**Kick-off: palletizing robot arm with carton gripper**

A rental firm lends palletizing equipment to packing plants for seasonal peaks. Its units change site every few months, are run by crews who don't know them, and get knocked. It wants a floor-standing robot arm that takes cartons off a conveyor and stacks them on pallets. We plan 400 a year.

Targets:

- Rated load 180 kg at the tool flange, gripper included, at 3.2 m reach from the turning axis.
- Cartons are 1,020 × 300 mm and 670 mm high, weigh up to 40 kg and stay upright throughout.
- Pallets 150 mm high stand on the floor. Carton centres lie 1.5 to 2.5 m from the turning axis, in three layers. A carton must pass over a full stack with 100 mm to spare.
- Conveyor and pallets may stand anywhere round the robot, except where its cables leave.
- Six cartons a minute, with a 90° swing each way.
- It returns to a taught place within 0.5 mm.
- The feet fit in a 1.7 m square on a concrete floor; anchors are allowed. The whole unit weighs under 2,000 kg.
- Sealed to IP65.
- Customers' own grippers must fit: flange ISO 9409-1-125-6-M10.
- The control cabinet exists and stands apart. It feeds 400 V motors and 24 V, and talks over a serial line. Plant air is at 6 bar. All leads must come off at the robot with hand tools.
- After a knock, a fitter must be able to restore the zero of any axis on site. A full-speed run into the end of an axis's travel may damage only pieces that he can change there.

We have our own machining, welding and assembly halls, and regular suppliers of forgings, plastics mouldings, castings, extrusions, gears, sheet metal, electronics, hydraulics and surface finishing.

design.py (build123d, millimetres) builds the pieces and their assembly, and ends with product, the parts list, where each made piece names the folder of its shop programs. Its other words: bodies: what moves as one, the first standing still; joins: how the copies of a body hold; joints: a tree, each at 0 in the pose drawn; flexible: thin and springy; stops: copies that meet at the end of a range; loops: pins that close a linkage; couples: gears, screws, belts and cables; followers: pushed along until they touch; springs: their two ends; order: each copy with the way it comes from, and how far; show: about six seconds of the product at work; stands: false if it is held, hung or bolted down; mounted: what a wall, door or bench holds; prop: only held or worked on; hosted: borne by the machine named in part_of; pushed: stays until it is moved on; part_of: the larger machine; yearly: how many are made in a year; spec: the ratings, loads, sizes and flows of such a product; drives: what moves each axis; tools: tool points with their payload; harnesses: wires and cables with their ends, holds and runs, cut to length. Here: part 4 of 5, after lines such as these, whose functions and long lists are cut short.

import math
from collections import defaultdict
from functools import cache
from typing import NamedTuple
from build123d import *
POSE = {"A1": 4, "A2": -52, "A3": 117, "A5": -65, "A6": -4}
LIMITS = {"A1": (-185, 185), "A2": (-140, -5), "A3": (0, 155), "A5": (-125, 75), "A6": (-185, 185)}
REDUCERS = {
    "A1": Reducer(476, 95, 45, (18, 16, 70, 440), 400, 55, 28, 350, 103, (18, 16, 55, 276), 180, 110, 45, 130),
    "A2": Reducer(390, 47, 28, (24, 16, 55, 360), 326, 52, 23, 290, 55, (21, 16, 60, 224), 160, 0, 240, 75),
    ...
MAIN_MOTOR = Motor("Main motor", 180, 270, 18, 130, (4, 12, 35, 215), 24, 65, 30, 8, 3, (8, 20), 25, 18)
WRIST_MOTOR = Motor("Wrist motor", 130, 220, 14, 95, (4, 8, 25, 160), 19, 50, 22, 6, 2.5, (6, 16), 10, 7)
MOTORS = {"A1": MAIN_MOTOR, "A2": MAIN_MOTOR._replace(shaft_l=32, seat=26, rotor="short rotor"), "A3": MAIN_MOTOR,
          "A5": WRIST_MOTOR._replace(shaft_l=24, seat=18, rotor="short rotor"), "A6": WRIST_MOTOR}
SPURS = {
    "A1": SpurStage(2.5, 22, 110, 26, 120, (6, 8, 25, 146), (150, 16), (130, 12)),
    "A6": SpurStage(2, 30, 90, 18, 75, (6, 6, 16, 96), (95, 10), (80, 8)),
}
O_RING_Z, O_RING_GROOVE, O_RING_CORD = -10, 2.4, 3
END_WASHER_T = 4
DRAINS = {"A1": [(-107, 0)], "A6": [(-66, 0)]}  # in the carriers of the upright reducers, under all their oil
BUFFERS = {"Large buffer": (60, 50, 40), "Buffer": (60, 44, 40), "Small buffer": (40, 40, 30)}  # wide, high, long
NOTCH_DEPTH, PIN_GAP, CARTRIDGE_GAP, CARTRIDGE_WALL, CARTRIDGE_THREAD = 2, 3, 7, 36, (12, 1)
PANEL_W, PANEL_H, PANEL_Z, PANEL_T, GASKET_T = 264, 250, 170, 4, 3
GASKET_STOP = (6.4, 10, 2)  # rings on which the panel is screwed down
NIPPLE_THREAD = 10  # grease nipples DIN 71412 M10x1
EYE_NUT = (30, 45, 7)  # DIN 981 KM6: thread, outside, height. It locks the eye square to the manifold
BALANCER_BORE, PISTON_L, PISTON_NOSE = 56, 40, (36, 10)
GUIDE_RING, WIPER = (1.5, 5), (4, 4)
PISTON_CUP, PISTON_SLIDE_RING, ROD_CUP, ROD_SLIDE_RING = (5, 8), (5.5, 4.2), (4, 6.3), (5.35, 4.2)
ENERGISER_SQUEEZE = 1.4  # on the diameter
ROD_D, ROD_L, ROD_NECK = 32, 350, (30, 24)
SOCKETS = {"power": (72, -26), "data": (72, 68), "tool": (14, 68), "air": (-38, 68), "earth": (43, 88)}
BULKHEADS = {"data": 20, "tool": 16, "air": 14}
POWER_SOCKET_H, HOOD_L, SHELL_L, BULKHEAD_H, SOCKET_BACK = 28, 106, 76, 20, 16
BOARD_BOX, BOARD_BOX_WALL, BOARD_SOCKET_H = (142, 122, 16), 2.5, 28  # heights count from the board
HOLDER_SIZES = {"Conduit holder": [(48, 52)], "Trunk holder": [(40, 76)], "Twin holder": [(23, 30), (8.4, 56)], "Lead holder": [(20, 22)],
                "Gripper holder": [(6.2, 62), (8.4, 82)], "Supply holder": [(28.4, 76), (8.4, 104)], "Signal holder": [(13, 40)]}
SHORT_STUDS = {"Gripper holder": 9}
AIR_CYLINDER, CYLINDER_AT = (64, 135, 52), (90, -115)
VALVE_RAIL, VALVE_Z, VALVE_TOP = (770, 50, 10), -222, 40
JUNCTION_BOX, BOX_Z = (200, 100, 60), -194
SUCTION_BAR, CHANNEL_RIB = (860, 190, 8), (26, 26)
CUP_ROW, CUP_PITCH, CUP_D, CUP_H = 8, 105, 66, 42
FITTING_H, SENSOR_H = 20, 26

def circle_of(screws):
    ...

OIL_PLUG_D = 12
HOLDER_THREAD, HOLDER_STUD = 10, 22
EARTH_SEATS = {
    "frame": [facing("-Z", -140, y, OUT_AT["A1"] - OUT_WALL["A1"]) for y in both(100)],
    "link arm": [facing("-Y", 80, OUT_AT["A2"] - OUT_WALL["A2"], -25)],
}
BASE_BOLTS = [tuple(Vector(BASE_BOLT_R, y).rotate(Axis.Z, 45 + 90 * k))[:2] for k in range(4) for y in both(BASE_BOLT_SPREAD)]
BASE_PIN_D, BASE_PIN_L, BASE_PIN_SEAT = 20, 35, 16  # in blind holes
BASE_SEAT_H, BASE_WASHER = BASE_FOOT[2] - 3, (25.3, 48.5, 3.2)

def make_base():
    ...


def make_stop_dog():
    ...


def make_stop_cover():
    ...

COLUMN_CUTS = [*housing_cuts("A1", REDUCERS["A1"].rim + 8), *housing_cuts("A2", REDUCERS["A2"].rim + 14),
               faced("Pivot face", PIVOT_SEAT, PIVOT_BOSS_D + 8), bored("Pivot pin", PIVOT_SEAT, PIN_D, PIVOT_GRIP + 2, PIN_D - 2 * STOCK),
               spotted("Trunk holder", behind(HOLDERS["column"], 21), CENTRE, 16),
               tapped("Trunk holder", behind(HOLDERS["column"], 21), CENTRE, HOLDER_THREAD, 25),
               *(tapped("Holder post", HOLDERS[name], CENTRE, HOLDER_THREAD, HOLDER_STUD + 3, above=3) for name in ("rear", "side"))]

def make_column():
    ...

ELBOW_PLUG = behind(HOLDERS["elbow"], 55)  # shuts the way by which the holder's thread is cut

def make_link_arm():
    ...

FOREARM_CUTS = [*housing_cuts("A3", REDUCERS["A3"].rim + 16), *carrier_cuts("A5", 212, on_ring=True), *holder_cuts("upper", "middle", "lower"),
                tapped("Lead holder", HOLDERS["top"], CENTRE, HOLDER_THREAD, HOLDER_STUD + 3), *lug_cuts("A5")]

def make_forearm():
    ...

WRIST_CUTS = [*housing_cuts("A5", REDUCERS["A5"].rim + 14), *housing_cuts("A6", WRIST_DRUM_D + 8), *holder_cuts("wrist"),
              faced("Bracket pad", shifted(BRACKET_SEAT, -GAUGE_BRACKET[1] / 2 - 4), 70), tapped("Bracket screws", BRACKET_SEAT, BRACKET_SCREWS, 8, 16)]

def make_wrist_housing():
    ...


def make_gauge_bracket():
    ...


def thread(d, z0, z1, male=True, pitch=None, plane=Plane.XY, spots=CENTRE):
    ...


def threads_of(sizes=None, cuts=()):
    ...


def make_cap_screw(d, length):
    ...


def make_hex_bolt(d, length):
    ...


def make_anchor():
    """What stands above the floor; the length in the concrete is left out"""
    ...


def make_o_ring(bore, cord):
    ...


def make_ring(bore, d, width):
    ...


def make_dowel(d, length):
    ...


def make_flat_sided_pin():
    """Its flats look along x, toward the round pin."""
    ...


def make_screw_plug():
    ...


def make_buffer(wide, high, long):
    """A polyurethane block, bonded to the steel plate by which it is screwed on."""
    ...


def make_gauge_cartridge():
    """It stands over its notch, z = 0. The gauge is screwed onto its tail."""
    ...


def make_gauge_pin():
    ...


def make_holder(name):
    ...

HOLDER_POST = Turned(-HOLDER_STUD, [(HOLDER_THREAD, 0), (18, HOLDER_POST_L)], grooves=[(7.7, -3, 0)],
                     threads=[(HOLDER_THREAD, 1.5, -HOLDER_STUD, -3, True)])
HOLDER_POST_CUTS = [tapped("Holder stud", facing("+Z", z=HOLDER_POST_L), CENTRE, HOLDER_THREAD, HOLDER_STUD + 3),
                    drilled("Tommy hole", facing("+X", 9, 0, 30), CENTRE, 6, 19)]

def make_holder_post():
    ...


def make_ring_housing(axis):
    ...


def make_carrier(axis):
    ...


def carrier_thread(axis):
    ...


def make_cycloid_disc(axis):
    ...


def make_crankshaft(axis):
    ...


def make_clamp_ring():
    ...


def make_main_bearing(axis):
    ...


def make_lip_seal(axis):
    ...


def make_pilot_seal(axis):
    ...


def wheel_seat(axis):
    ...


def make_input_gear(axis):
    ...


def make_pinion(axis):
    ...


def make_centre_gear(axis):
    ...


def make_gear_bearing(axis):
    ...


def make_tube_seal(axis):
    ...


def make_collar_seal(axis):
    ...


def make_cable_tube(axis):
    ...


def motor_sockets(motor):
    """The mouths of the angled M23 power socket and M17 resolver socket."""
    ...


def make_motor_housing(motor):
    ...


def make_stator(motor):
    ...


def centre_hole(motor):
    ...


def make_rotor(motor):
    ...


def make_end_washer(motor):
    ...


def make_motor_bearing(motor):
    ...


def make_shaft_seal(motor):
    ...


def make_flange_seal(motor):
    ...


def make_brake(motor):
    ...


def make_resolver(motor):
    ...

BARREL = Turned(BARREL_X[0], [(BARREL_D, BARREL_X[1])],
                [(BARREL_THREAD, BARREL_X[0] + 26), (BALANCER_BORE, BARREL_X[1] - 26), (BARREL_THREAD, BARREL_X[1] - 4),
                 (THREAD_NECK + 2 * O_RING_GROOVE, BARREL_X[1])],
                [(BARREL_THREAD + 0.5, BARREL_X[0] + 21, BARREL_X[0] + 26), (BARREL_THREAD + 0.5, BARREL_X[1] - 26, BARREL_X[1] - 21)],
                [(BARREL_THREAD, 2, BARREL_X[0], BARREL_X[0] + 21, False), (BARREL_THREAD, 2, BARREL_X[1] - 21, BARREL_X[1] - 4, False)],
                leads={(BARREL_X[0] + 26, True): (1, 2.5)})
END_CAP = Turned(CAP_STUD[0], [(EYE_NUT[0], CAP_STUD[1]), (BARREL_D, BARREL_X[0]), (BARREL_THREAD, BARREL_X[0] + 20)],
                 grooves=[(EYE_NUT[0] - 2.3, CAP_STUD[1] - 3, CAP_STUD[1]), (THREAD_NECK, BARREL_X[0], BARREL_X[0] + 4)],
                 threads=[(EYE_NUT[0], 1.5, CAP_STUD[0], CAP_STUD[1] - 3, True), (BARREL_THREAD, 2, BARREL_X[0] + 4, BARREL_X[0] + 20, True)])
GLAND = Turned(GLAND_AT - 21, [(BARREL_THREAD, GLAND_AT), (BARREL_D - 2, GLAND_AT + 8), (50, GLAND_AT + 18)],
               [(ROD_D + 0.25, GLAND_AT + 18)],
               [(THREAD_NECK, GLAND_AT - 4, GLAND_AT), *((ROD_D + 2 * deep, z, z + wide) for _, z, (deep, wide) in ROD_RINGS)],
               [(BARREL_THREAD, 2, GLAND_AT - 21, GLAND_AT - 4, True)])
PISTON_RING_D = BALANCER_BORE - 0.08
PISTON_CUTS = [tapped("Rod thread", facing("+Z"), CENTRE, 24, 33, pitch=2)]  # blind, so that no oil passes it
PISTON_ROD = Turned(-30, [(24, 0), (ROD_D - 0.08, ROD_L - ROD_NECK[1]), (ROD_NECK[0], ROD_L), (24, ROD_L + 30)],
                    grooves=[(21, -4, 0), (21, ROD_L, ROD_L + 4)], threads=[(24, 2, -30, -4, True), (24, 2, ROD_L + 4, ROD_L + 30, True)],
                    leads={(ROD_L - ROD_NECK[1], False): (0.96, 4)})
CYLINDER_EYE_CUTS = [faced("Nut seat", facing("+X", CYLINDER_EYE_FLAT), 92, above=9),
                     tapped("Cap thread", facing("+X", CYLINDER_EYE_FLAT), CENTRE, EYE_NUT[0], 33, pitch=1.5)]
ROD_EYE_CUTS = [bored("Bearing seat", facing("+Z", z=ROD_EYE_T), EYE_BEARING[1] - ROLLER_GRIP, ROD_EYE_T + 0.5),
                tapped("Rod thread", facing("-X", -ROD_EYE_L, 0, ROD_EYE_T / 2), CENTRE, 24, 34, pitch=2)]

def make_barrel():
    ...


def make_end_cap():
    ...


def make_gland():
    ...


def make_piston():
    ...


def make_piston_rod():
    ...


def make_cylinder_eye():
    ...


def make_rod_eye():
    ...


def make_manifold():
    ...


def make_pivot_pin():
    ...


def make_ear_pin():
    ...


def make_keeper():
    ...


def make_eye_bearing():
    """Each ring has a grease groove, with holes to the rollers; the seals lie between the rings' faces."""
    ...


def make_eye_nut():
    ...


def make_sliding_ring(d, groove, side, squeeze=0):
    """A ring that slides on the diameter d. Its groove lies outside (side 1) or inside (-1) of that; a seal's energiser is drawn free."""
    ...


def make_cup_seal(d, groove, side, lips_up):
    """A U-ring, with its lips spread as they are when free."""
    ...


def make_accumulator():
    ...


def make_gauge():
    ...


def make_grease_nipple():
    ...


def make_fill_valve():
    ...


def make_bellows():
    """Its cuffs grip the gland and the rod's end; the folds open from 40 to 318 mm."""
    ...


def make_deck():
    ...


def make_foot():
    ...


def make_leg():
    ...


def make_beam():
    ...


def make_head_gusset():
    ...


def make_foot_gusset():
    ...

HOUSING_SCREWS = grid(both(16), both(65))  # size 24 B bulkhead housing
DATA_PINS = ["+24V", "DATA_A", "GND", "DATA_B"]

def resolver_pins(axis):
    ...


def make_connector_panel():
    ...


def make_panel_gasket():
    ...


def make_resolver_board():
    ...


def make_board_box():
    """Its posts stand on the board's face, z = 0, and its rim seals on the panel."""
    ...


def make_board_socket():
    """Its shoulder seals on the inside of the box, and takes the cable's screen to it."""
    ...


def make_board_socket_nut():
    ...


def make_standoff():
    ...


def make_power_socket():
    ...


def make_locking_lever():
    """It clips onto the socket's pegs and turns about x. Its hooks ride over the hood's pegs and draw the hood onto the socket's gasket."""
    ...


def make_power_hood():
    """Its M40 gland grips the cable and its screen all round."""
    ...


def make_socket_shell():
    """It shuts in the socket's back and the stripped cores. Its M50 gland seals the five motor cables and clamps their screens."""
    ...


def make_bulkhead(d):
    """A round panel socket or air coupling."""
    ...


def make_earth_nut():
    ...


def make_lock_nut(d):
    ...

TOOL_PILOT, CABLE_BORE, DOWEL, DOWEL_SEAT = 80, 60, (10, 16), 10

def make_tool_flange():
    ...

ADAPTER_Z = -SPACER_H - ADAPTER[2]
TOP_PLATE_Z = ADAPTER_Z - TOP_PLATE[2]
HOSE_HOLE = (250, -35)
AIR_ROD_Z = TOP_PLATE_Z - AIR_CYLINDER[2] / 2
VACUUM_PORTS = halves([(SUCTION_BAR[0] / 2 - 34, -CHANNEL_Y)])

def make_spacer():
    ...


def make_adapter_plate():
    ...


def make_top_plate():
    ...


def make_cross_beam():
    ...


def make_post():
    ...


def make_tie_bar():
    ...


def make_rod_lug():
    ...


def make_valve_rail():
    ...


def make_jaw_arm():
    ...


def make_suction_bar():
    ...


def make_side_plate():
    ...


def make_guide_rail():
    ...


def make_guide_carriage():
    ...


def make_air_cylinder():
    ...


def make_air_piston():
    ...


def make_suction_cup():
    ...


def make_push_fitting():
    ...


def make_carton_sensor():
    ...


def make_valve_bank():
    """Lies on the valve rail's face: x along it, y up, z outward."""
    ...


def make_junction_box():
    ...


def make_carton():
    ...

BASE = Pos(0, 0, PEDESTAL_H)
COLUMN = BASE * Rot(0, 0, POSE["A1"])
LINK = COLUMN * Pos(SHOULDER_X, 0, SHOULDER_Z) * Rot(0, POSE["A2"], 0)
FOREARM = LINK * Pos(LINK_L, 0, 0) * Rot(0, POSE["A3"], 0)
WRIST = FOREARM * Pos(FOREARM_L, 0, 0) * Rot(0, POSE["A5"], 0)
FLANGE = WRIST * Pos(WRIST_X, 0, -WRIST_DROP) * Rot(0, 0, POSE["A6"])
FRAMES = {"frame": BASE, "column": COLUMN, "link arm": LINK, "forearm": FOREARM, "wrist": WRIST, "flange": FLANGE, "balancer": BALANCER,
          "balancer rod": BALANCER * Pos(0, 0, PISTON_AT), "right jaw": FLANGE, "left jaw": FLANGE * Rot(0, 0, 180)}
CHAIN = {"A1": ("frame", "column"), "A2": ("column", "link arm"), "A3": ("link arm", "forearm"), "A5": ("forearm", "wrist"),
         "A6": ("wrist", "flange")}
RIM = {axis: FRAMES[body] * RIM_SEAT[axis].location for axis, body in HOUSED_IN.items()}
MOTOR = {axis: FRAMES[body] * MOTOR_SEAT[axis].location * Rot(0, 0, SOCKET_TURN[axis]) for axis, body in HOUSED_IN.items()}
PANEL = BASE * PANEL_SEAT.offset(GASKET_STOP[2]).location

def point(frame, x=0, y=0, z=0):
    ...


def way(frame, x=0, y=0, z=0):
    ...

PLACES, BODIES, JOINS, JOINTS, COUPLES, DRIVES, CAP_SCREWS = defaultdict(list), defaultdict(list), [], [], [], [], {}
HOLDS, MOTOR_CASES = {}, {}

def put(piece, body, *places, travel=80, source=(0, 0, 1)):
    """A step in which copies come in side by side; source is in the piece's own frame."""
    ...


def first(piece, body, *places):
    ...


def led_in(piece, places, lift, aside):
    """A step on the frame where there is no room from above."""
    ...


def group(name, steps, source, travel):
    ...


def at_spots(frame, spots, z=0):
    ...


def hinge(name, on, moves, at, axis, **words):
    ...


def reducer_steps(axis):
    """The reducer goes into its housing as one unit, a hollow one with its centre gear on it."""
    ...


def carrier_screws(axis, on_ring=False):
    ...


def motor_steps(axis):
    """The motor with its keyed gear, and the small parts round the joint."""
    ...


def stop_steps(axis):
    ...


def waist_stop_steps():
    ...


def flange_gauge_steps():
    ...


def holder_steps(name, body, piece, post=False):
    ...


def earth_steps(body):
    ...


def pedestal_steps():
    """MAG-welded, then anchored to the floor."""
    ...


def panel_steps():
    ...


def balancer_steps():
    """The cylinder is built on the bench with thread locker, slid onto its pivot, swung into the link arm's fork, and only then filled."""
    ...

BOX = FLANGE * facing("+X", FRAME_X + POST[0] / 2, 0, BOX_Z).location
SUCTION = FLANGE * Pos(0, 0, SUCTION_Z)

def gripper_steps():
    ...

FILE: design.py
def robot_steps():
    left = way(COLUMN, y=1)
    for axis, (on, moves) in CHAIN.items():
        hinge(axis, on, moves, RIM[axis].position, way(RIM[axis], z=-1), range=[limit - POSE[axis] for limit in LIMITS[axis]])
    stand = pedestal_steps()
    waist = [first("Column", "column", COLUMN), *reducer_steps("A1"),
             *group("base", [first("Base", "frame", BASE), *waist_stop_steps()], (0, 0, -1), 200),
             *carrier_screws("A1"), *holder_steps("base", "frame", "Trunk holder"), *earth_steps("frame")]
    shoulder = [*group("waist", waist, (0, 0, 1), 80),
                *(led_in(piece, at_spots(BASE, BASE_BOLTS[k:k + 2], BASE_SEAT_H + z), 80, (*BASE_BOLTS[k], 0))
                  for piece, z in (("Base washer", 0), ("Base bolt", BASE_WASHER[2])) for k in range(0, 8, 2)),
                {"put": holder_steps("column", "column", "Trunk holder")[0]["put"], "path": [left * 70, (0, 0, 400)]},
                *motor_steps("A1"), *reducer_steps("A2"), *motor_steps("A2"), *stop_steps("A2"),
                put("Link arm", "link arm", LINK, source=(0, -1, 0), travel=200), *carrier_screws("A2"),
                *earth_steps("link arm"), *holder_steps("shoulder", "link arm", "Conduit holder")]
    forearm = [first("Forearm", "forearm", FOREARM), *reducer_steps("A3"), *motor_steps("A3"), *stop_steps("A3"),
               *holder_steps("upper", "forearm", "Conduit holder"), *holder_steps("top", "forearm", "Lead holder"),
               *holder_steps("middle", "forearm", "Twin holder"), *holder_steps("lower", "forearm", "Twin holder")]
    wrist = [first("Wrist housing", "wrist", WRIST), *reducer_steps("A5"), *reducer_steps("A6"), *motor_steps("A5"), *motor_steps("A6"),
             *stop_steps("A5"), *flange_gauge_steps(),
             put("Tool flange", "flange", FLANGE, source=(0, 0, -1)), *carrier_screws("A6"), *holder_steps("wrist", "wrist", "Twin holder")]
    return [*stand, *shoulder, *group("forearm", forearm, left, 300), *carrier_screws("A3"),
            *holder_steps("elbow", "link arm", "Conduit holder"), put("Screw plug", "link arm", LINK * ELBOW_PLUG.location, travel=30),
            *group("wrist", wrist, left, 300), *carrier_screws("A5", on_ring=True), *balancer_steps(),
            *holder_steps("rear", "column", "Conduit holder", post=True), *holder_steps("side", "column", "Conduit holder", post=True),
            *holder_steps("edge", "frame", "Supply holder"), *holder_steps("signal edge", "frame", "Signal holder"),
            *gripper_steps(), *panel_steps(), put("Carton", "flange", SUCTION * Pos(0, 0, -CUP_H), source=(0, 0, -1))]


ORDER = robot_steps()


# ================================================================ wiring
# Rails, all from the cabinet, which also holds the drives, the brake outputs, each rail's fuse and the stop circuit:
#   400 V three-phase from one drive an axis, 18 A (A1 to A3) and 7 A (A5, A6) at rated torque, three times that for under a second,
#   and 24 V, 1 A for each brake: motor socket, motor cables
#   24 V, 0.3 A for the resolver board: data socket; the board reads each resolver and temperature sensor through its resolver cable
#   24 V, 1 A and the bus for valves, I/O box and carton sensor: tool socket, tool cable; air at 6 bar: air coupling, blue hose
# Panel, base and link arm have earth wires; column, forearm and wrist are earthed by their motors' cores and bare flanges.
# Earth comes in twice: by the motor socket's leading contact to the bar in its shell, and by a 10 mm2 wire to the panel's stud.
# Every screen is clamped all round at both ends. The robot cables are laid up for 360 degrees of twist a metre each way:
# A1 gives them 320 on the 0.58 m that hangs loose along its axis, and A6 175 on the 1.06 m between its two clamps.
MOTOR_CABLES = {MAIN_MOTOR.kind: {"kind": "6x4 screened ETFE robot cable", "d": 13},  # the cores bear 150 C
                WRIST_MOTOR.kind: {"kind": "6x1.5 screened ETFE robot cable", "d": 10}}
RESOLVER_CABLE, TOOL_CABLE = {"kind": "8x0.25 screened robot cable", "d": 6.8}, {"kind": "4x0.34 screened robot cable", "d": 5.8}
AIR_HOSE, GRIPPER_HOSE = {"kind": "blue PU hose 8x6", "d": 8}, {"kind": "blue PU hose 6x4", "d": 6}
# by pin, as in IEC 61076-2-101
CORE_COLOURS = {4: ["brown", "white", "blue", "black"], 8: ["white", "brown", "green", "yellow", "grey", "pink", "blue", "red"]}
TOOL_PINS, SENSOR_PINS = ["TOOL_24V", "BUS_A", "TOOL_0V", "BUS_B"], ["TOOL_24V", None, "TOOL_0V", "CARTON"]  # IEC 60947-5-2
CONDUIT = "conduit 36"
VALVE_UNDER = VALVE_Z + VALVE_TOP - 14


def end(copy, by, frame, at=(0, 0, 0), out=(0, 0, 1), **words):
    return {"on": copy, "by": by, "at": point(frame, *at), "out": way(frame, *out), **words}


def led(frame, *points):
    return [point(frame, *at) for at in points]


def covered(cover, *via):
    return {"via": via, "cover": cover}


def cable(kind, start, finish, nets=(), amps=0.1):
    cores = [[net, str(k), str(k), colour, amps] for k, (net, colour) in enumerate(zip(nets, CORE_COLOURS.get(len(nets), ())), 1) if net]
    return {**kind, "from": start, "to": finish, **({"cores": cores} if cores else {})}


def motor_cores(axis):
    """Net, pin of the motor socket, pin at the motor, colour, amps."""
    amps, k = MOTORS[axis].amps, list(MOTORS).index(axis)
    phase, brake = 1 + 3 * k, 1 + 3 * len(MOTORS) + 2 * k
    cores = [(f"U_{axis}", phase, "brown", amps), (f"V_{axis}", phase + 1, "black", amps), ("PE", f"PE{k + 1}", "green-yellow", 0),
             (f"BRAKE_{axis}", brake, "red 1 mm2", 1), (f"BRAKE_RETURN_{axis}", brake + 1, "blue 1 mm2", 1),
             (f"W_{axis}", phase + 2, "grey", amps)]
    return [[net, str(pin), str(n), colour, current] for n, (net, pin, colour, current) in enumerate(cores, 1)]


def board_end(socket, k, plug):
    return end(f"{socket}-{k}", plug, PLACES[socket][k - 1], (0, 0, BOARD_SOCKET_H), keyed="label")


def arm_harness():
    # One air hose, which shares the conduit as far as the elbow
    inside = lambda name: (PANEL, (*SOCKETS[name], PANEL_T - SOCKET_BACK), (0, 0, -1))
    ends = {"motors": end("Connector panel-1", "heavy-duty 30", PANEL, (*SOCKETS["power"], -SHELL_L), (0, 0, -1), drawn="Socket shell-1", amps=40),
            "tool": end("Connector panel-1", "M12 4", *inside("tool"), drawn="Tool socket-1"),
            "air": end("Air coupling-1", "fitting", *inside("air")),
            "earth": end("Cap screw M6x10-1", "ring M6", PANEL, (*SOCKETS["earth"], 0), (0, -1, 0), row=way(PANEL, z=-1)),
            "valve bus": end("Valve bank-1", "M12 4", FLANGE, (-80, 0, VALVE_UNDER), (0, 0, -1), keyed="label"),
            "valve air": end("Valve bank-1", "fitting", FLANGE, (-135, 0, VALVE_UNDER), (0, 0, -1))}
    earths = [FRAMES[body] * seat.location for body, seats in EARTH_SEATS.items() for seat in seats]
    for k, (seat, out) in enumerate(zip(earths, ((-0.8, 0, 0.6), (0.8, 0, 0.6), (-0.3, -0.6, 0.75))), 1):
        ends[f"earth {k}"] = end(f"Cap screw M8x12-{k}", "ring M8", seat, out=out, row=way(seat, z=1), after=f"Cap screw M8x12-{k}")
    branches = {"A1": ("column", 500, led(COLUMN, (25, 10, 735), (75, 70, 700), (40, 110, 610))),
                "A2": ("column", 420, led(COLUMN, (30, 20, 725), (140, 110, 760))),
                "A3": ("top", 305, led(FOREARM, (170, 80, 200), (120, 150, 160))),
                "A5": ("wrist", 420, led(WRIST, (260, -45, 0), (195, 40, 5), (165, 115, -60))),
                "A6": ("wrist", 275, led(WRIST, (300, -80, -15), (360, -40, 20)))}
    runs, cables = [], []
    for k, (axis, (hold, length, through)) in enumerate(branches.items(), 1):
        ends[f"{axis} board"] = board_end("Resolver socket", k, "M12 8")
        runs.append([f"{axis} board", 250, "base"])
        for name, plug, socket in zip(("power", "resolver"), ("M23 6", "M17 8"), motor_sockets(MOTORS[axis])):
            ends[f"{axis} {name}"] = end(MOTOR_CASES[axis], plug, MOTOR[axis] * socket.location, keyed="label")
            runs.append([hold, length, *through, f"{axis} {name}"])
        cables += [{**MOTOR_CABLES[MOTORS[axis].kind], "from": "motors", "to": f"{axis} power", "cores": motor_cores(axis)},
                   cable(RESOLVER_CABLE, f"{axis} board", f"{axis} resolver", resolver_pins(axis))]
    runs += [covered("ties", "motors", 255, "base"), ["tool", 310, "base"], ["air", 310, "base"], ["earth", 350, "base"],
             ["base", 190, point(BASE, -215, -55, 140), "earth 1"], ["base", 190, point(BASE, -95, 55, 145), "earth 2"],
             ["shoulder", 120, point(LINK, 80, -225, -35), "earth 3"],
             ["base", 1000, *led(BASE, (-40, -40, 50), (80, 0, 40), (40, 10, 150), (0, 0, 280), (0, 0, 480)), "column"],
             covered("braid", "column", 940,
                     *led(COLUMN, (5, 35, 750), (-30, 110, 720), (-120, 152, 630), (-240, 135, 575), (-335, 88, 510), (-405, 50, 440)),
                     "rear"),
             covered(CONDUIT, "rear", 305, "side", 1080,
                     *led(COLUMN, (-100, -450, 400), (110, -490, 540), (230, -390, 620), (310, -250, 620)), "shoulder"),
             covered("braid", "shoulder", 1270, *led(LINK, (400, -230, 0), (1120, -215, 20), (1215, -212, 24)), "elbow"),
             covered(CONDUIT, "elbow", 490, *led(FOREARM, (60, -320, 0), (140, -280, 90)), "fork", 117, "upper"),
             covered("sleeve", "fork", 255, "top"),
             covered("sleeve", "upper", 258, "middle", 275, "lower", 640, *led(FOREARM, (1100, -210, -10), (1230, -215, 0)),
                     *led(WRIST, (110, -150, -35)), "wrist"),
             ["wrist", 1060, *led(WRIST, (330, -70, 10), (365, -40, 140), (305, -5, 150), (291, 0, -60), (291, 0, -280)),
              point(FLANGE, 5, 20, -173), "gripper", 185, point(FLANGE, -40, 12, -303), "valve bus"],
             ["elbow", 900, *led(FOREARM, (110, -330, -130), (310, -300, -250), (470, -230, -90)), "middle hose", 276, "lower hose",
              660, *led(FOREARM, (1100, -240, -10), (1215, -245, 20)), *led(WRIST, (120, -170, 0)), "wrist hose",
              1218, *led(WRIST, (360, -70, 20), (410, -40, 130), (330, -15, 190), (270, 0, 110), (269, 0, -60), (269, 0, -280)),
              point(FLANGE, -5, 36, -173), "gripper hose", 285, point(FLANGE, -68, 25, -318), "valve air"]]
    return {"name": "Arm", "after": "@gripper", "ends": ends,
            "holds": {**{name: hold for name, hold in HOLDS.items() if "edge" not in name},
                      "fork": {"at": point(FOREARM, 232, -208, 100), "along": way(FOREARM, 0.6, 0.8, 0)}}, "runs": runs,
            "wires": [["PE", start, finish, "4 mm2 flex green-yellow"]
                      for start, finish in (("earth.1", "earth 2.1"), ("earth 1.1", "earth 3.1"))],
            "cables": [*cables, cable(TOOL_CABLE, "tool", "valve bus", TOOL_PINS, 1), cable(AIR_HOSE, "air", "valve air")]}


def data_harness():
    ends = {"socket": end("Connector panel-1", "M17 4", PANEL, (*SOCKETS["data"], PANEL_T - SOCKET_BACK), (0, 0, -1),
                          drawn="Data socket-1"), "board": board_end("Board supply socket", 1, "M12 4")}
    return {"name": "Board lead", "after": "Board socket nut-6", "ends": ends, "runs": [["board", 240, "socket"]],
            "cables": [cable(TOOL_CABLE, "socket", "board", DATA_PINS, 0.3)]}


def lead(name, kind, start, length, through, finish, nets=()):
    return {"name": name, "ends": {"a": start, "b": finish}, "runs": [["a", length, *through, "b"]],
            "cables": [cable(kind, "a", "b", nets)]}


def gripper_leads():
    valve = lambda *words: end("Valve bank-1", "fitting", FLANGE, *words)
    box = lambda y: end("Junction box-1", "M12 4", BOX, (y, -JUNCTION_BOX[1] / 2, 25), (0, -1, 0), keyed="label")
    ports = VALVE_Z + VALVE_TOP - 7
    leads = [lead("Box lead", TOOL_CABLE, end("Valve bank-1", "M12 4", FLANGE, (140, 0, VALVE_UNDER), (0, 0, -1), keyed="label"), 370,
                  led(FLANGE, (200, 45, -308), (350, 70, -333)), box(80), TOOL_PINS),
             lead("Sensor lead", TOOL_CABLE, end("Carton sensor-1", "M12 4", SUCTION, (0, 0, SUCTION_BAR[2] + SENSOR_H), keyed="label"),
                  510, led(FLANGE, (50, 25, -263), (200, 55, -333), (350, 52, -343)), box(45), SENSOR_PINS)]
    for k, side in enumerate((1, -1), 1):
        (x, y), port = HOSE_HOLE, VACUUM_PORTS[k - 1]
        over_the_top = led(FLANGE, (side * x, y, TOP_PLATE_Z - 20), (side * x, y, ADAPTER_Z + 10), (side * 335, y, 7),
                           (side * 425, (y + port[1]) / 2, ADAPTER_Z - 10), (side * 410, port[1], -240))
        leads.append(lead(f"Vacuum hose {k}", AIR_HOSE, valve((side * 150, y, ports), (side, 0, 0)), 740, over_the_top,
                          end(f"Push fitting-{k}", "fitting", SUCTION, (*port, CHANNEL_RIB[1] + FITTING_H))))
        for job, y in (("Closing", -7 * side), ("Opening", 7 * side)):
            port = end(f"Air cylinder-{k}", "fitting", FLANGE, (side * (CYLINDER_AT[0] + AIR_CYLINDER[0] / 2), y, AIR_ROD_Z), (side, 0, 0))
            leads.append(lead(f"{job} hose {k}", GRIPPER_HOSE, valve((side * 150, y, ports), (side, 0, 0)), 135, [], port))
    return leads


def supply_harness():
    """The cables and the air line from the cabinet are clamped to the deck's rear edge, the signals apart from the motors' current."""
    outside = lambda name, height: (PANEL, (*SOCKETS[name], PANEL_T + height))
    ends = {"motors": end("Motor socket-1", "heavy-duty 30", *outside("power", POWER_SOCKET_H + HOOD_L), drawn="Motor plug-1", amps=40),
            "earth": end("Earth nut-1", "ring M6", *outside("earth", 0), (-1, 0, 0.6), row=way(PANEL, z=1)),
            "data": end("Data socket-1", "M17 4", *outside("data", BULKHEAD_H)),
            "tool": end("Tool socket-1", "M12 4", *outside("tool", BULKHEAD_H)),
            "air": end("Air coupling-1", "fitting", *outside("air", BULKHEAD_H)),
            "cabinet": {"by": "open", "at": (-1200, -170, 16), "out": (1, 0, 0)},
            **{f"{name} line": {"by": "open", "at": (-1200, y, 6), "out": (1, 0, 0)} for name, y in (("data", -290), ("tool", -275), ("earth", -305))},
            "air line": {"by": "open", "at": (-1150, -210, 6), "out": (1, 0, 0)}}
    cores = {net: [net, pin, pin, colour, amps] for axis in MOTORS for net, pin, _, colour, amps in motor_cores(axis)}
    holds = {**{name: hold for name, hold in HOLDS.items() if "edge" in name}, "floor": {"at": (-1080, -290, 9), "along": (1, 0, 0)}}
    return {"name": "Supply", "ends": ends, "holds": holds,
            "runs": [["motors", 340, "edge", 1810, (-750, 20, 1000), (-830, -110, 450), (-900, -170, 90), "cabinet"],
                     ["data", 300, "signal edge"], ["tool", 280, "signal edge"], ["earth", 330, "signal edge"],
                     covered("ties", "signal edge", 1700, (-730, -110, 1000), (-830, -230, 450), (-900, -290, 90), "floor"),
                     ["floor", 121, "data line"], ["floor", 123, "tool line"], ["floor", 123, "earth line"],
                     ["air", 400, "edge hose", 1760, (-780, -10, 1000), (-860, -150, 450), (-940, -210, 60), "air line"]],
            "wires": [["PE", "earth.1", "earth line.1", "10 mm2 flex green-yellow"]],
            "cables": [{"kind": "26x4 screened XLPE cable", "d": 28, "from": "motors", "to": "cabinet", "cores": list(cores.values())},
                       cable(TOOL_CABLE, "data", "data line", DATA_PINS, 0.3), cable(TOOL_CABLE, "tool", "tool line", TOOL_PINS, 1),
                       cable(AIR_HOSE, "air", "air line")]}


HARNESSES = [arm_harness(), data_harness(), *gripper_leads(), supply_harness()]


def copies(name, piece):
    return [place * piece for place in PLACES[name]]


if __name__ == "__main__":
    assembly = Compound(children=[
        *copies("Foot", make_foot()),  # Foot
        *copies("Leg", make_leg()),  # Leg
        *copies("Foot gusset", make_foot_gusset()),  # Foot gusset
        *copies("Beam", make_beam()),  # Beam
        *copies("Head gusset", make_head_gusset()),  # Head gusset
        *copies("Deck", make_deck()),  # Deck
        *copies("Base", make_base()),  # Base
        *copies("Column", make_column()),  # Column
        *copies("Link arm", make_link_arm()),  # Link arm
        *copies("Forearm", make_forearm()),  # Forearm
        *copies("Wrist housing", make_wrist_housing()),  # Wrist housing
        *copies("Tool flange", make_tool_flange()),  # Tool flange
        *copies("Clamp ring", make_clamp_ring()),  # Clamp ring
        *copies("Holder post", make_holder_post()),  # Holder post
        *copies("Stop dog", make_stop_dog()),  # Stop dog
        *copies("Stop cover", make_stop_cover()),  # Stop cover
        *copies("Gauge bracket", make_gauge_bracket()),  # Gauge bracket
        *copies("Barrel", make_barrel()),  # Barrel
        *copies("Manifold", make_manifold()),  # Manifold
        *copies("End cap", make_end_cap()),  # End cap
        *copies("Gland", make_gland()),  # Gland
        *copies("Piston", make_piston()),  # Piston
        *copies("Piston rod", make_piston_rod()),  # Piston rod
        *copies("Cylinder eye", make_cylinder_eye()),  # Cylinder eye
        *copies("Rod eye", make_rod_eye()),  # Rod eye
        *copies("Pivot pin", make_pivot_pin()),  # Pivot pin
        *copies("Ear pin", make_ear_pin()),  # Ear pin
        *copies("Keeper", make_keeper()),  # Keeper
        *copies("Connector panel", make_connector_panel()),  # Connector panel
        *copies("Panel gasket", make_panel_gasket()),  # Panel gasket
        *copies("Resolver board", make_resolver_board()),  # Resolver board
        *copies("Spacer", make_spacer()),  # Spacer
        *copies("Adapter plate", make_adapter_plate()),  # Adapter plate
        *copies("Top plate", make_top_plate()),  # Top plate
        *copies("Cross beam", make_cross_beam()),  # Cross beam
        *copies("Post", make_post()),  # Post
        *copies("Tie bar", make_tie_bar()),  # Tie bar
        *copies("Rod lug", make_rod_lug()),  # Rod lug
        *copies("Jaw arm", make_jaw_arm()),  # Jaw arm
        *copies("Side plate", make_side_plate()),  # Side plate
        *copies("Valve rail", make_valve_rail()),  # Valve rail
        *copies("Suction bar", make_suction_bar()),  # Suction bar
        *copies("A1 ring housing", make_ring_housing("A1")),  # A1 ring housing
        *copies("A1 carrier", make_carrier("A1")),  # A1 carrier
        *copies("A1 input gear", make_input_gear("A1")),  # A1 input gear
        *copies("A1 cycloid disc", make_cycloid_disc("A1")),  # A1 cycloid disc
        *copies("A1 crankshaft", make_crankshaft("A1")),  # A1 crankshaft
        *copies("A1 main bearing", make_main_bearing("A1")),  # A1 main bearing
        *copies("A1 lip seal", make_lip_seal("A1")),  # A1 lip seal
        *copies("A1 pilot seal", make_pilot_seal("A1")),  # A1 pilot seal
        *copies("A1 centre gear", make_centre_gear("A1")),  # A1 centre gear
        *copies("A1 pinion", make_pinion("A1")),  # A1 pinion
        *copies("A1 cable tube", make_cable_tube("A1")),  # A1 cable tube
        *copies("A1 gear bearing", make_gear_bearing("A1")),  # A1 gear bearing
        *copies("A1 tube seal", make_tube_seal("A1")),  # A1 tube seal
        *copies("A1 collar seal", make_collar_seal("A1")),  # A1 collar seal
        *copies("A2 ring housing", make_ring_housing("A2")),  # A2 ring housing
        *copies("A2 carrier", make_carrier("A2")),  # A2 carrier
        *copies("A2 input gear", make_input_gear("A2")),  # A2 input gear
        *copies("A2 cycloid disc", make_cycloid_disc("A2")),  # A2 cycloid disc
        *copies("A2 crankshaft", make_crankshaft("A2")),  # A2 crankshaft
        *copies("A2 main bearing", make_main_bearing("A2")),  # A2 main bearing
        *copies("A2 lip seal", make_lip_seal("A2")),  # A2 lip seal
        *copies("A2 pilot seal", make_pilot_seal("A2")),  # A2 pilot seal
        *copies("A3 ring housing", make_ring_housing("A3")),  # A3 ring housing
        *copies("A3 carrier", make_carrier("A3")),  # A3 carrier
        *copies("A3 input gear", make_input_gear("A3")),  # A3 input gear
        *copies("A3 cycloid disc", make_cycloid_disc("A3")),  # A3 cycloid disc
        *copies("A3 crankshaft", make_crankshaft("A3")),  # A3 crankshaft
        *copies("A3 main bearing", make_main_bearing("A3")),  # A3 main bearing
        *copies("A3 lip seal", make_lip_seal("A3")),  # A3 lip seal
        *copies("A3 pilot seal", make_pilot_seal("A3")),  # A3 pilot seal
        *copies("A5 ring housing", make_ring_housing("A5")),  # A5 ring housing
        *copies("A5 carrier", make_carrier("A5")),  # A5 carrier
        *copies("A5 input gear", make_input_gear("A5")),  # A5 input gear
        *copies("A5 cycloid disc", make_cycloid_disc("A5")),  # A5 cycloid disc
        *copies("A5 crankshaft", make_crankshaft("A5")),  # A5 crankshaft
        *copies("A5 main bearing", make_main_bearing("A5")),  # A5 main bearing
        *copies("A5 lip seal", make_lip_seal("A5")),  # A5 lip seal
        *copies("A5 pilot seal", make_pilot_seal("A5")),  # A5 pilot seal
        *copies("A6 ring housing", make_ring_housing("A6")),  # A6 ring housing
        *copies("A6 carrier", make_carrier("A6")),  # A6 carrier
        *copies("A6 input gear", make_input_gear("A6")),  # A6 input gear
        *copies("A6 cycloid disc", make_cycloid_disc("A6")),  # A6 cycloid disc
        *copies("A6 crankshaft", make_crankshaft("A6")),  # A6 crankshaft
        *copies("A6 main bearing", make_main_bearing("A6")),  # A6 main bearing
        *copies("A6 lip seal", make_lip_seal("A6")),  # A6 lip seal
        *copies("A6 pilot seal", make_pilot_seal("A6")),  # A6 pilot seal
        *copies("A6 centre gear", make_centre_gear("A6")),  # A6 centre gear
        *copies("A6 pinion", make_pinion("A6")),  # A6 pinion
        *copies("A6 cable tube", make_cable_tube("A6")),  # A6 cable tube
        *copies("A6 gear bearing", make_gear_bearing("A6")),  # A6 gear bearing
        *copies("A6 tube seal", make_tube_seal("A6")),  # A6 tube seal
        *copies("A6 collar seal", make_collar_seal("A6")),  # A6 collar seal
        *copies("Main motor housing", make_motor_housing(MAIN_MOTOR)),  # Main motor housing
        *copies("Main motor stator", make_stator(MAIN_MOTOR)),  # Main motor stator
        *copies("Main motor rotor", make_rotor(MAIN_MOTOR)),  # Main motor rotor
        *copies("Main motor short rotor", make_rotor(MOTORS["A2"])),  # Main motor short rotor
        *copies("Main motor brake", make_brake(MAIN_MOTOR)),  # Main motor brake
        *copies("Main motor resolver", make_resolver(MAIN_MOTOR)),  # Main motor resolver
        *copies("Main motor bearing", make_motor_bearing(MAIN_MOTOR)),  # Main motor bearing
        *copies("Main motor shaft seal", make_shaft_seal(MAIN_MOTOR)),  # Main motor shaft seal
        *copies("Main motor flange seal", make_flange_seal(MAIN_MOTOR)),  # Main motor flange seal
        *copies("Main motor end washer", make_end_washer(MAIN_MOTOR)),  # Main motor end washer
        *copies("Wrist motor housing", make_motor_housing(WRIST_MOTOR)),  # Wrist motor housing
        *copies("Wrist motor stator", make_stator(WRIST_MOTOR)),  # Wrist motor stator
        *copies("Wrist motor rotor", make_rotor(WRIST_MOTOR)),  # Wrist motor rotor
        *copies("Wrist motor short rotor", make_rotor(MOTORS["A5"])),  # Wrist motor short rotor
        *copies("Wrist motor brake", make_brake(WRIST_MOTOR)),  # Wrist motor brake
        *copies("Wrist motor resolver", make_resolver(WRIST_MOTOR)),  # Wrist motor resolver
        *copies("Wrist motor bearing", make_motor_bearing(WRIST_MOTOR)),  # Wrist motor bearing
        *copies("Wrist motor shaft seal", make_shaft_seal(WRIST_MOTOR)),  # Wrist motor shaft seal
        *copies("Wrist motor flange seal", make_flange_seal(WRIST_MOTOR)),  # Wrist motor flange seal
        *copies("Wrist motor end washer", make_end_washer(WRIST_MOTOR)),  # Wrist motor end washer
        *copies("Screw plug", make_screw_plug()),  # Screw plug
        *copies("Large buffer", make_buffer(*BUFFERS["Large buffer"])),  # Large buffer
        *copies("Buffer", make_buffer(*BUFFERS["Buffer"])),  # Buffer
        *copies("Small buffer", make_buffer(*BUFFERS["Small buffer"])),  # Small buffer
        *copies("Gauge cartridge", make_gauge_cartridge()),  # Gauge cartridge
        *copies("Gauge pin", make_gauge_pin()),  # Gauge pin
        *copies("Conduit holder", make_holder("Conduit holder")),  # Conduit holder
        *copies("Trunk holder", make_holder("Trunk holder")),  # Trunk holder
        *copies("Twin holder", make_holder("Twin holder")),  # Twin holder
        *copies("Lead holder", make_holder("Lead holder")),  # Lead holder
        *copies("Gripper holder", make_holder("Gripper holder")),  # Gripper holder
        *copies("Supply holder", make_holder("Supply holder")),  # Supply holder
        *copies("Signal holder", make_holder("Signal holder")),  # Signal holder
        *copies("Eye bearing", make_eye_bearing()),  # Eye bearing
        *copies("Eye nut", make_eye_nut()),  # Eye nut
        *copies("Piston seal", make_cup_seal(PISTON_RING_D, PISTON_CUP, -1, True)),  # Piston seal
        *copies("Piston slide ring", make_sliding_ring(PISTON_RING_D, PISTON_SLIDE_RING, -1, ENERGISER_SQUEEZE)),  # Piston slide ring
        *copies("Piston guide ring", make_sliding_ring(PISTON_RING_D, GUIDE_RING, -1)),  # Piston guide ring
        *copies("Rod seal", make_cup_seal(ROD_D, ROD_CUP, 1, False)),  # Rod seal
        *copies("Rod slide ring", make_sliding_ring(ROD_D, ROD_SLIDE_RING, 1, ENERGISER_SQUEEZE)),  # Rod slide ring
        *copies("Rod guide ring", make_sliding_ring(ROD_D, GUIDE_RING, 1)),  # Rod guide ring
        *copies("Rod wiper", make_cup_seal(ROD_D, WIPER, 1, True)),  # Rod wiper
        *copies("Gland seal", make_o_ring(56, O_RING_CORD)),  # Gland seal
        *copies("Bellows", make_bellows()),  # Bellows
        *copies("Accumulator", make_accumulator()),  # Accumulator
        *copies("Pressure gauge", make_gauge()),  # Pressure gauge
        *copies("Fill valve", make_fill_valve()),  # Fill valve
        *copies("Grease nipple", make_grease_nipple()),  # Grease nipple
        *copies("Motor socket", make_power_socket()),  # Motor socket
        *copies("Motor plug", make_power_hood()),  # Motor plug
        *copies("Locking lever", make_locking_lever()),  # Locking lever
        *copies("Socket shell", make_socket_shell()),  # Socket shell
        *copies("Standoff", make_standoff()),  # Standoff
        *copies("Board box", make_board_box()),  # Board box
        *copies("Resolver socket", make_board_socket()),  # Resolver socket
        *copies("Board supply socket", make_board_socket()),  # Board supply socket
        *copies("Board socket nut", make_board_socket_nut()),  # Board socket nut
        *copies("Gasket stop", make_ring(*GASKET_STOP)),  # Gasket stop
        *copies("Earth nut", make_earth_nut()),  # Earth nut
        *copies("Data socket", make_bulkhead(BULKHEADS["data"])),  # Data socket
        *copies("Data socket nut", make_lock_nut(BULKHEADS["data"])),  # Data socket nut
        *copies("Tool socket", make_bulkhead(BULKHEADS["tool"])),  # Tool socket
        *copies("Tool socket nut", make_lock_nut(BULKHEADS["tool"])),  # Tool socket nut
        *copies("Air coupling", make_bulkhead(BULKHEADS["air"])),  # Air coupling
        *copies("Air coupling nut", make_lock_nut(BULKHEADS["air"])),  # Air coupling nut
        *copies("Guide rail", make_guide_rail()),  # Guide rail
        *copies("Guide carriage", make_guide_carriage()),  # Guide carriage
        *copies("Air cylinder", make_air_cylinder()),  # Air cylinder
        *copies("Air piston", make_air_piston()),  # Air piston
        *copies("Valve bank", make_valve_bank()),  # Valve bank
        *copies("Junction box", make_junction_box()),  # Junction box
        *copies("Suction cup", make_suction_cup()),  # Suction cup
        *copies("Push fitting", make_push_fitting()),  # Push fitting
        *copies("Carton sensor", make_carton_sensor()),  # Carton sensor
        *copies("Carton", make_carton()),  # Carton
        *copies("Anchor bolt", make_anchor()),  # Anchor bolt
        *copies("Base bolt", make_hex_bolt(24, 55)),  # Base bolt
        *copies("Base washer", make_ring(*BASE_WASHER)),  # Base washer
        *copies("Flat-sided pin", make_flat_sided_pin()),  # Flat-sided pin
        *copies("Locating pin", make_dowel(BASE_PIN_D, BASE_PIN_L)),  # Locating pin
        *copies("Dowel", make_dowel(*DOWEL)),  # Dowel
        *copies("Cap screw M4x8", make_cap_screw(4, 8)),  # Cap screw M4x8
        *copies("Cap screw M4x16", make_cap_screw(4, 16)),  # Cap screw M4x16
        *copies("Cap screw M4x25", make_cap_screw(4, 25)),  # Cap screw M4x25
        *copies("Cap screw M5x20", make_cap_screw(5, 20)),  # Cap screw M5x20
        *copies("Cap screw M6x10", make_cap_screw(6, 10)),  # Cap screw M6x10
        *copies("Cap screw M6x16", make_cap_screw(6, 16)),  # Cap screw M6x16
        *copies("Cap screw M6x20", make_cap_screw(6, 20)),  # Cap screw M6x20
        *copies("Cap screw M6x30", make_cap_screw(6, 30)),  # Cap screw M6x30
        *copies("Cap screw M6x35", make_cap_screw(6, 35)),  # Cap screw M6x35
        *copies("Cap screw M6x65", make_cap_screw(6, 65)),  # Cap screw M6x65
        *copies("Cap screw M8x12", make_cap_screw(8, 12)),  # Cap screw M8x12
        *copies("Cap screw M8x20", make_cap_screw(8, 20)),  # Cap screw M8x20
        *copies("Cap screw M8x25", make_cap_screw(8, 25)),  # Cap screw M8x25

        *copies("Cap screw M8x30", make_cap_screw(8, 30)),  # Cap screw M8x30
        *copies("Cap screw M8x35", make_cap_screw(8, 35)),  # Cap screw M8x35
        *copies("Cap screw M8x40", make_cap_screw(8, 40)),  # Cap screw M8x40
        *copies("Cap screw M8x55", make_cap_screw(8, 55)),  # Cap screw M8x55
        *copies("Cap screw M8x70", make_cap_screw(8, 70)),  # Cap screw M8x70
        *copies("Cap screw M10x25", make_cap_screw(10, 25)),  # Cap screw M10x25
        *copies("Cap screw M10x30", make_cap_screw(10, 30)),  # Cap screw M10x30
        *copies("Cap screw M10x40", make_cap_screw(10, 40)),  # Cap screw M10x40
        *copies("Cap screw M10x70", make_cap_screw(10, 70)),  # Cap screw M10x70
        *copies("Cap screw M12x35", make_cap_screw(12, 35)),  # Cap screw M12x35
        *copies("Cap screw M12x45", make_cap_screw(12, 45)),  # Cap screw M12x45
        *copies("Cap screw M12x50", make_cap_screw(12, 50)),  # Cap screw M12x50
        *copies("Cap screw M16x50", make_cap_screw(16, 50)),  # Cap screw M16x50
        *copies("Cap screw M16x55", make_cap_screw(16, 55)),  # Cap screw M16x55
        *copies("Cap screw M16x60", make_cap_screw(16, 60)),  # Cap screw M16x60
        *copies("Cap screw M16x70", make_cap_screw(16, 70)),  # Cap screw M16x70
    ])

ORANGE, BLACK, ANODISED = "#e2702a paint", "#1d1e20 paint", "black anodised aluminium"
CONNECTOR = "modular EMC heavy-duty connector size 24 B, IP65, 15 pins 690 V 40 A, 12 pins 10 A, leading earth, two levers, M40 gland"
GAUGE_CARTRIDGE = "gauge cartridge M12x1 with a sprung pin, for zeroing robot axes"
# The iron castings are EN-GJS-500-7, and the foam is closed-cell EPDM
MADE = {
    "Foot": ("structural steel S355", BLACK),
    "Leg": ("structural steel S355", BLACK),
    "Foot gusset": ("structural steel S355", BLACK),
    "Beam": ("structural steel S355", BLACK),
    "Head gusset": ("structural steel S355", BLACK),
    "Deck": ("structural steel S355", BLACK),
    "Base": ("ductile iron", BLACK),
    "Column": ("ductile iron", ORANGE),
    "Link arm": ("ductile iron", ORANGE),
    "Forearm": ("aluminium A356", ORANGE),
    "Wrist housing": ("aluminium A356", ORANGE),
    "Tool flange": ("alloy steel 42CrMo4", "blackened steel"),
    "Clamp ring": ("alloy steel 42CrMo4", "blackened steel"),
    "Holder post": ("free-cutting steel 11SMnPb30", "blackened steel"),
    "Stop dog": ("alloy steel 42CrMo4", "blackened steel"),
    "Stop cover": ("structural steel S355", BLACK),
    "Gauge bracket": ("aluminium 6061-T6", ANODISED),
    "Barrel": ("structural steel S355", BLACK),
    "Manifold": ("structural steel S355", BLACK),
    "End cap": ("steel C45", BLACK),
    "Gland": ("steel C45", BLACK),
    "Piston": ("steel C45", "steel"),
    "Piston rod": ("alloy steel 42CrMo4", "chrome"),
    "Cylinder eye": ("structural steel S355", BLACK),
    "Rod eye": ("structural steel S355", BLACK),
    "Pivot pin": ("alloy steel 42CrMo4", "steel"),
    "Ear pin": ("alloy steel 42CrMo4", "blackened steel"),
    "Keeper": ("mild steel S235", BLACK),
    "Connector panel": ("mild steel S235", BLACK),
    "Panel gasket": ("foam", "black rubber"),
    "Resolver board": ("FR4", "green plastic"),
    "Spacer": ("structural steel S355", ORANGE),
    "Adapter plate": ("mild steel S235", ORANGE),
    "Top plate": ("aluminium 6061-T6", "aluminium"),
    "Cross beam": ("aluminium 6061-T6", ANODISED),
    "Post": ("aluminium 6061-T6", ANODISED),
    "Tie bar": ("aluminium 6061-T6", "aluminium"),
    "Rod lug": ("aluminium 6061-T6", ANODISED),
    "Jaw arm": ("aluminium 6061-T6", ANODISED),
    "Side plate": ("aluminium 5052-H32", "#d9d7d2 paint"),
    "Valve rail": ("aluminium 6061-T6", ANODISED),
    "Suction bar": ("aluminium 6063-T6", "aluminium"),
    **{f"{axis} {gear}": ("alloy steel 42CrMo4", "steel") for axis in SPURS for gear in ("centre gear", "pinion")},
    **{f"{axis} cable tube": ("structural steel S355", "steel") for axis in SPURS},
}
SCREWED_TOGETHER = {
    "Barrel": threads_of(BARREL), "End cap": threads_of(END_CAP), "Gland": threads_of(GLAND), "Piston": threads_of(cuts=PISTON_CUTS),
    "Piston rod": threads_of(PISTON_ROD),
    "Cylinder eye": threads_of(cuts=CYLINDER_EYE_CUTS), "Rod eye": threads_of(cuts=ROD_EYE_CUTS),
    "Holder post": threads_of(HOLDER_POST, HOLDER_POST_CUTS),
    "Column": threads_of(cuts=COLUMN_CUTS), "Forearm": threads_of(cuts=FOREARM_CUTS),
    "Wrist housing": threads_of(cuts=WRIST_CUTS),
}


def bought(name, grams, finish="steel", material="steel", threads=None):
    return {"bought": name, "grams": round(grams), "finish": finish, "material": material, **({"threads": threads} if threads else {})}


def reducer_pieces(axis):
    unit = REDUCERS[axis]
    name = f"{'hollow ' * bool(unit.tube)}two-stage cycloidal reducer, rim {unit.rim}, ratio {unit.ratio}, with main bearings and seals"
    part = lambda share, *words, **more: bought(name, unit.kg * 1000 * share, *words, **more)
    sleeve = thread(SPURS[axis].screws[1], wheel_seat(axis), -unit.depth - unit.gears, False,
                    spots=circle_of(SPURS[axis].screws)) if unit.tube else None
    drain = thread(OIL_PLUG_D, unit.out, unit.out - 13, False, 1.5, spots=DRAINS.get(axis, []))
    # shares of its mass
    housing, carrier, disc, crank, gear = (0.42, 0.23, 0.12, 0.014, 0.025) if unit.tube else (0.32, 0.33, 0.11, 0.026, 0.004)
    return {f"{axis} ring housing": part(housing, ORANGE), f"{axis} input gear": part(gear, threads=sleeve),
            f"{axis} cycloid disc": part(disc), f"{axis} crankshaft": part(crank),
            f"{axis} carrier": part(carrier, threads=thread(unit.out_screws[1], unit.out, unit.out - carrier_thread(axis), False,
                                                            spots=circle_of(unit.out_screws)) + drain),
            f"{axis} main bearing": part(0.022), f"{axis} lip seal": part(0.0012, "black rubber", "rubber FKM"),
            f"{axis} pilot seal": part(0.00015, "black rubber", "rubber NBR")}


def motor_pieces(motor, name):
    kind, part = motor.kind, lambda share, *words, **more: bought(name, motor.kg * 1000 * share, *words, **more)
    rotors = {f"{kind} {m.rotor}": part(0.22, threads=thread(*centre_hole(m), False)) for m in MOTORS.values() if m.kind == kind}
    return {f"{kind} housing": part(0.2, BLACK, "aluminium"), f"{kind} stator": part(0.43, "copper", "copper"),
            **rotors, f"{kind} brake": part(0.11),
            f"{kind} resolver": part(0.02), f"{kind} bearing": part(0.01), f"{kind} shaft seal": part(0.0005, "black rubber", "rubber FKM"),
            f"{kind} end washer": bought(f"shaft end washer {motor.shaft + 8} x {END_WASHER_T}", 20)}


def level(a1, a2, a3, a6):
    return {"A1": a1, "A2": a2, "A3": a3, "A5": -a2 - a3, "A6": a6}


product = {
    "name": "Five-axis palletizing robot with pedestal and carton gripper",
    "yearly": 400,
    "pieces": {
        **{name: {"folder": name.lower().replace(" ", "_"), "material": material, "finish": finish,
                  **({"threads": SCREWED_TOGETHER[name]} if name in SCREWED_TOGETHER else {})}
           for name, (material, finish) in MADE.items()},
        **{name: piece for axis in REDUCERS for name, piece in reducer_pieces(axis).items()},
        **motor_pieces(MAIN_MOTOR, "AC servo motor 400 V 5 kW, 24 N m to 2000 rpm and 11 N m at 4500 rpm, 75 N m peak, "
                                   "with 60 N m brake for 24 V, resolver and temperature sensor"),
        **motor_pieces(WRIST_MOTOR, "AC servo motor 400 V 2 kW, 9.5 N m to 2000 rpm and 4 N m at 5000 rpm, 30 N m peak, "
                                    "with 24 V brake, resolver and temperature sensor"),
        "A1 gear bearing": bought("ball bearing 61824, 120 x 150 x 16", 600),
        "A6 gear bearing": bought("ball bearing 61815, 75 x 95 x 10", 150),
        "A1 tube seal": bought("rotary shaft seal 110 x 130 x 12", 50, "black rubber", "rubber FKM"),
        "A6 tube seal": bought("rotary shaft seal 65 x 80 x 8", 18, "black rubber", "rubber FKM"),
        "Screw plug": bought("taper screw plug DIN 906 M12x1.5", 7, "zinc steel", threads=thread(OIL_PLUG_D, 0, -10, pitch=1.5)),
        **{name: bought(f"polyurethane stop buffer {w} x {h} x {long} on a steel plate", w * h * (long + 28) / 850, "#d8d2c0 plastic", "rubber PU")
           for name, (w, h, long) in BUFFERS.items()},
        "Gauge cartridge": bought(GAUGE_CARTRIDGE, 42, "nickel", threads=thread(CARTRIDGE_THREAD[0], CARTRIDGE_GAP - 1, CARTRIDGE_GAP + CARTRIDGE_WALL + 7,
                                                                                pitch=CARTRIDGE_THREAD[1])),
        "Gauge pin": bought(GAUGE_CARTRIDGE, 7),
        **{name: bought(f"hinged clamp for {bore} mm, on a steel M10 stud", bore + stand, "black plastic", "PA6",
                        thread(HOLDER_THREAD, 0, -SHORT_STUDS.get(name, HOLDER_STUD))) for name, ((bore, stand), *_) in HOLDER_SIZES.items()},
        "Grease nipple": bought("grease nipple DIN 71412 M10x1", 6, "zinc steel", threads=thread(NIPPLE_THREAD, 0, -5.5, pitch=1)),
        "Eye bearing": bought("cylindrical roller bearing SL04 5008-PP, 40 x 68 x 38, sealed, with grease grooves", 550),
        "Eye nut": bought("slotted lock nut DIN 981 KM6, M30x1.5", 43, "blackened steel", threads=thread(EYE_NUT[0], 0, EYE_NUT[2], False, 1.5)),
        "Piston seal": bought("polyurethane piston U-ring 56 x 46, 400 bar", 6, "#2a62b8 plastic", "rubber PU"),
        "Rod seal": bought("polyurethane rod U-ring 32 x 40, 400 bar", 3, "#2a62b8 plastic", "rubber PU"),
        "Rod wiper": bought("polyurethane wiper for a 32 mm rod", 2, "#2a62b8 plastic", "rubber PU"),
        "Gland seal": {"bought": "ORING 56x3", "material": "rubber NBR"},
        **{f"{name} slide ring": bought(f"PTFE-bronze slide seal on an NBR energiser for a {d} mm {name.lower()}, 400 bar", d / 8,
                                        "#8a6a48 plastic", "rubber NBR") for name, d in (("Piston", BALANCER_BORE), ("Rod", ROD_D))},
        **{f"{name} guide ring": {**bought(f"split PTFE guide ring for a {d} mm {name.lower()}", 4, "#8a6a48 plastic", "PTFE"),
                                  "flexible": True} for name, d in (("Piston", BALANCER_BORE), ("Rod", ROD_D))},
        "A1 collar seal": {"bought": "ORING 120x3", "material": "rubber NBR"},
        "A6 collar seal": {"bought": "ORING 75x3", "material": "rubber NBR"},
        "Main motor flange seal": {"bought": "ORING 125x2.5", "material": "rubber FKM"},
        "Wrist motor flange seal": {"bought": "ORING 90x2.5", "material": "rubber FKM"},
        "Bellows": bought("rod bellows of coated fabric, 50 to 32", 40, "black rubber", "rubber NBR"),
        "Accumulator": bought("hydraulic diaphragm accumulator 0.9 l, 330 bar, nitrogen, M18x1.5 with captive seal", 3100, BLACK,
                              threads=thread(18, 0, -14, pitch=1.5)),
        "Pressure gauge": bought("pressure gauge 63, 0 to 400 bar, M12x1.5 with captive seal", 210, "#e8e8e8 paint",
                                 threads=thread(OIL_PLUG_D, 0, -10, pitch=1.5)),
        "Fill valve": bought("fill coupling with 330 bar rupture disc, M12x1.5 with captive seal", 80, "#e6c51e plastic",
                             threads=thread(OIL_PLUG_D, 0, -10, pitch=1.5)),
        "Motor socket": bought(CONNECTOR, 380, "#a9abad paint", "aluminium"),
        "Motor plug": bought(CONNECTOR, 640, "#a9abad paint", "aluminium"),
        "Locking lever": bought(CONNECTOR, 60, "steel", "stainless steel"),
        "Socket shell": bought("EMC rear shell size 24 B, IP65, with gasket, earth bar and M50 gland for five screened cables", 480,
                               "#a9abad paint", "aluminium", thread(4, 0, 10, False, spots=HOUSING_SCREWS)),
        **{piece: bought(name, 3 * BULKHEADS[key], "nickel", "brass", thread(BULKHEADS[key], 0, -SOCKET_BACK, pitch=1.5))
           for piece, key, name in (
            ("Data socket", "data", "M17 panel socket, 4 pins"), ("Tool socket", "tool", "M12 panel socket, 4 pins"),
            ("Air coupling", "air", "bulkhead push-in coupling for 8 mm hose"))},
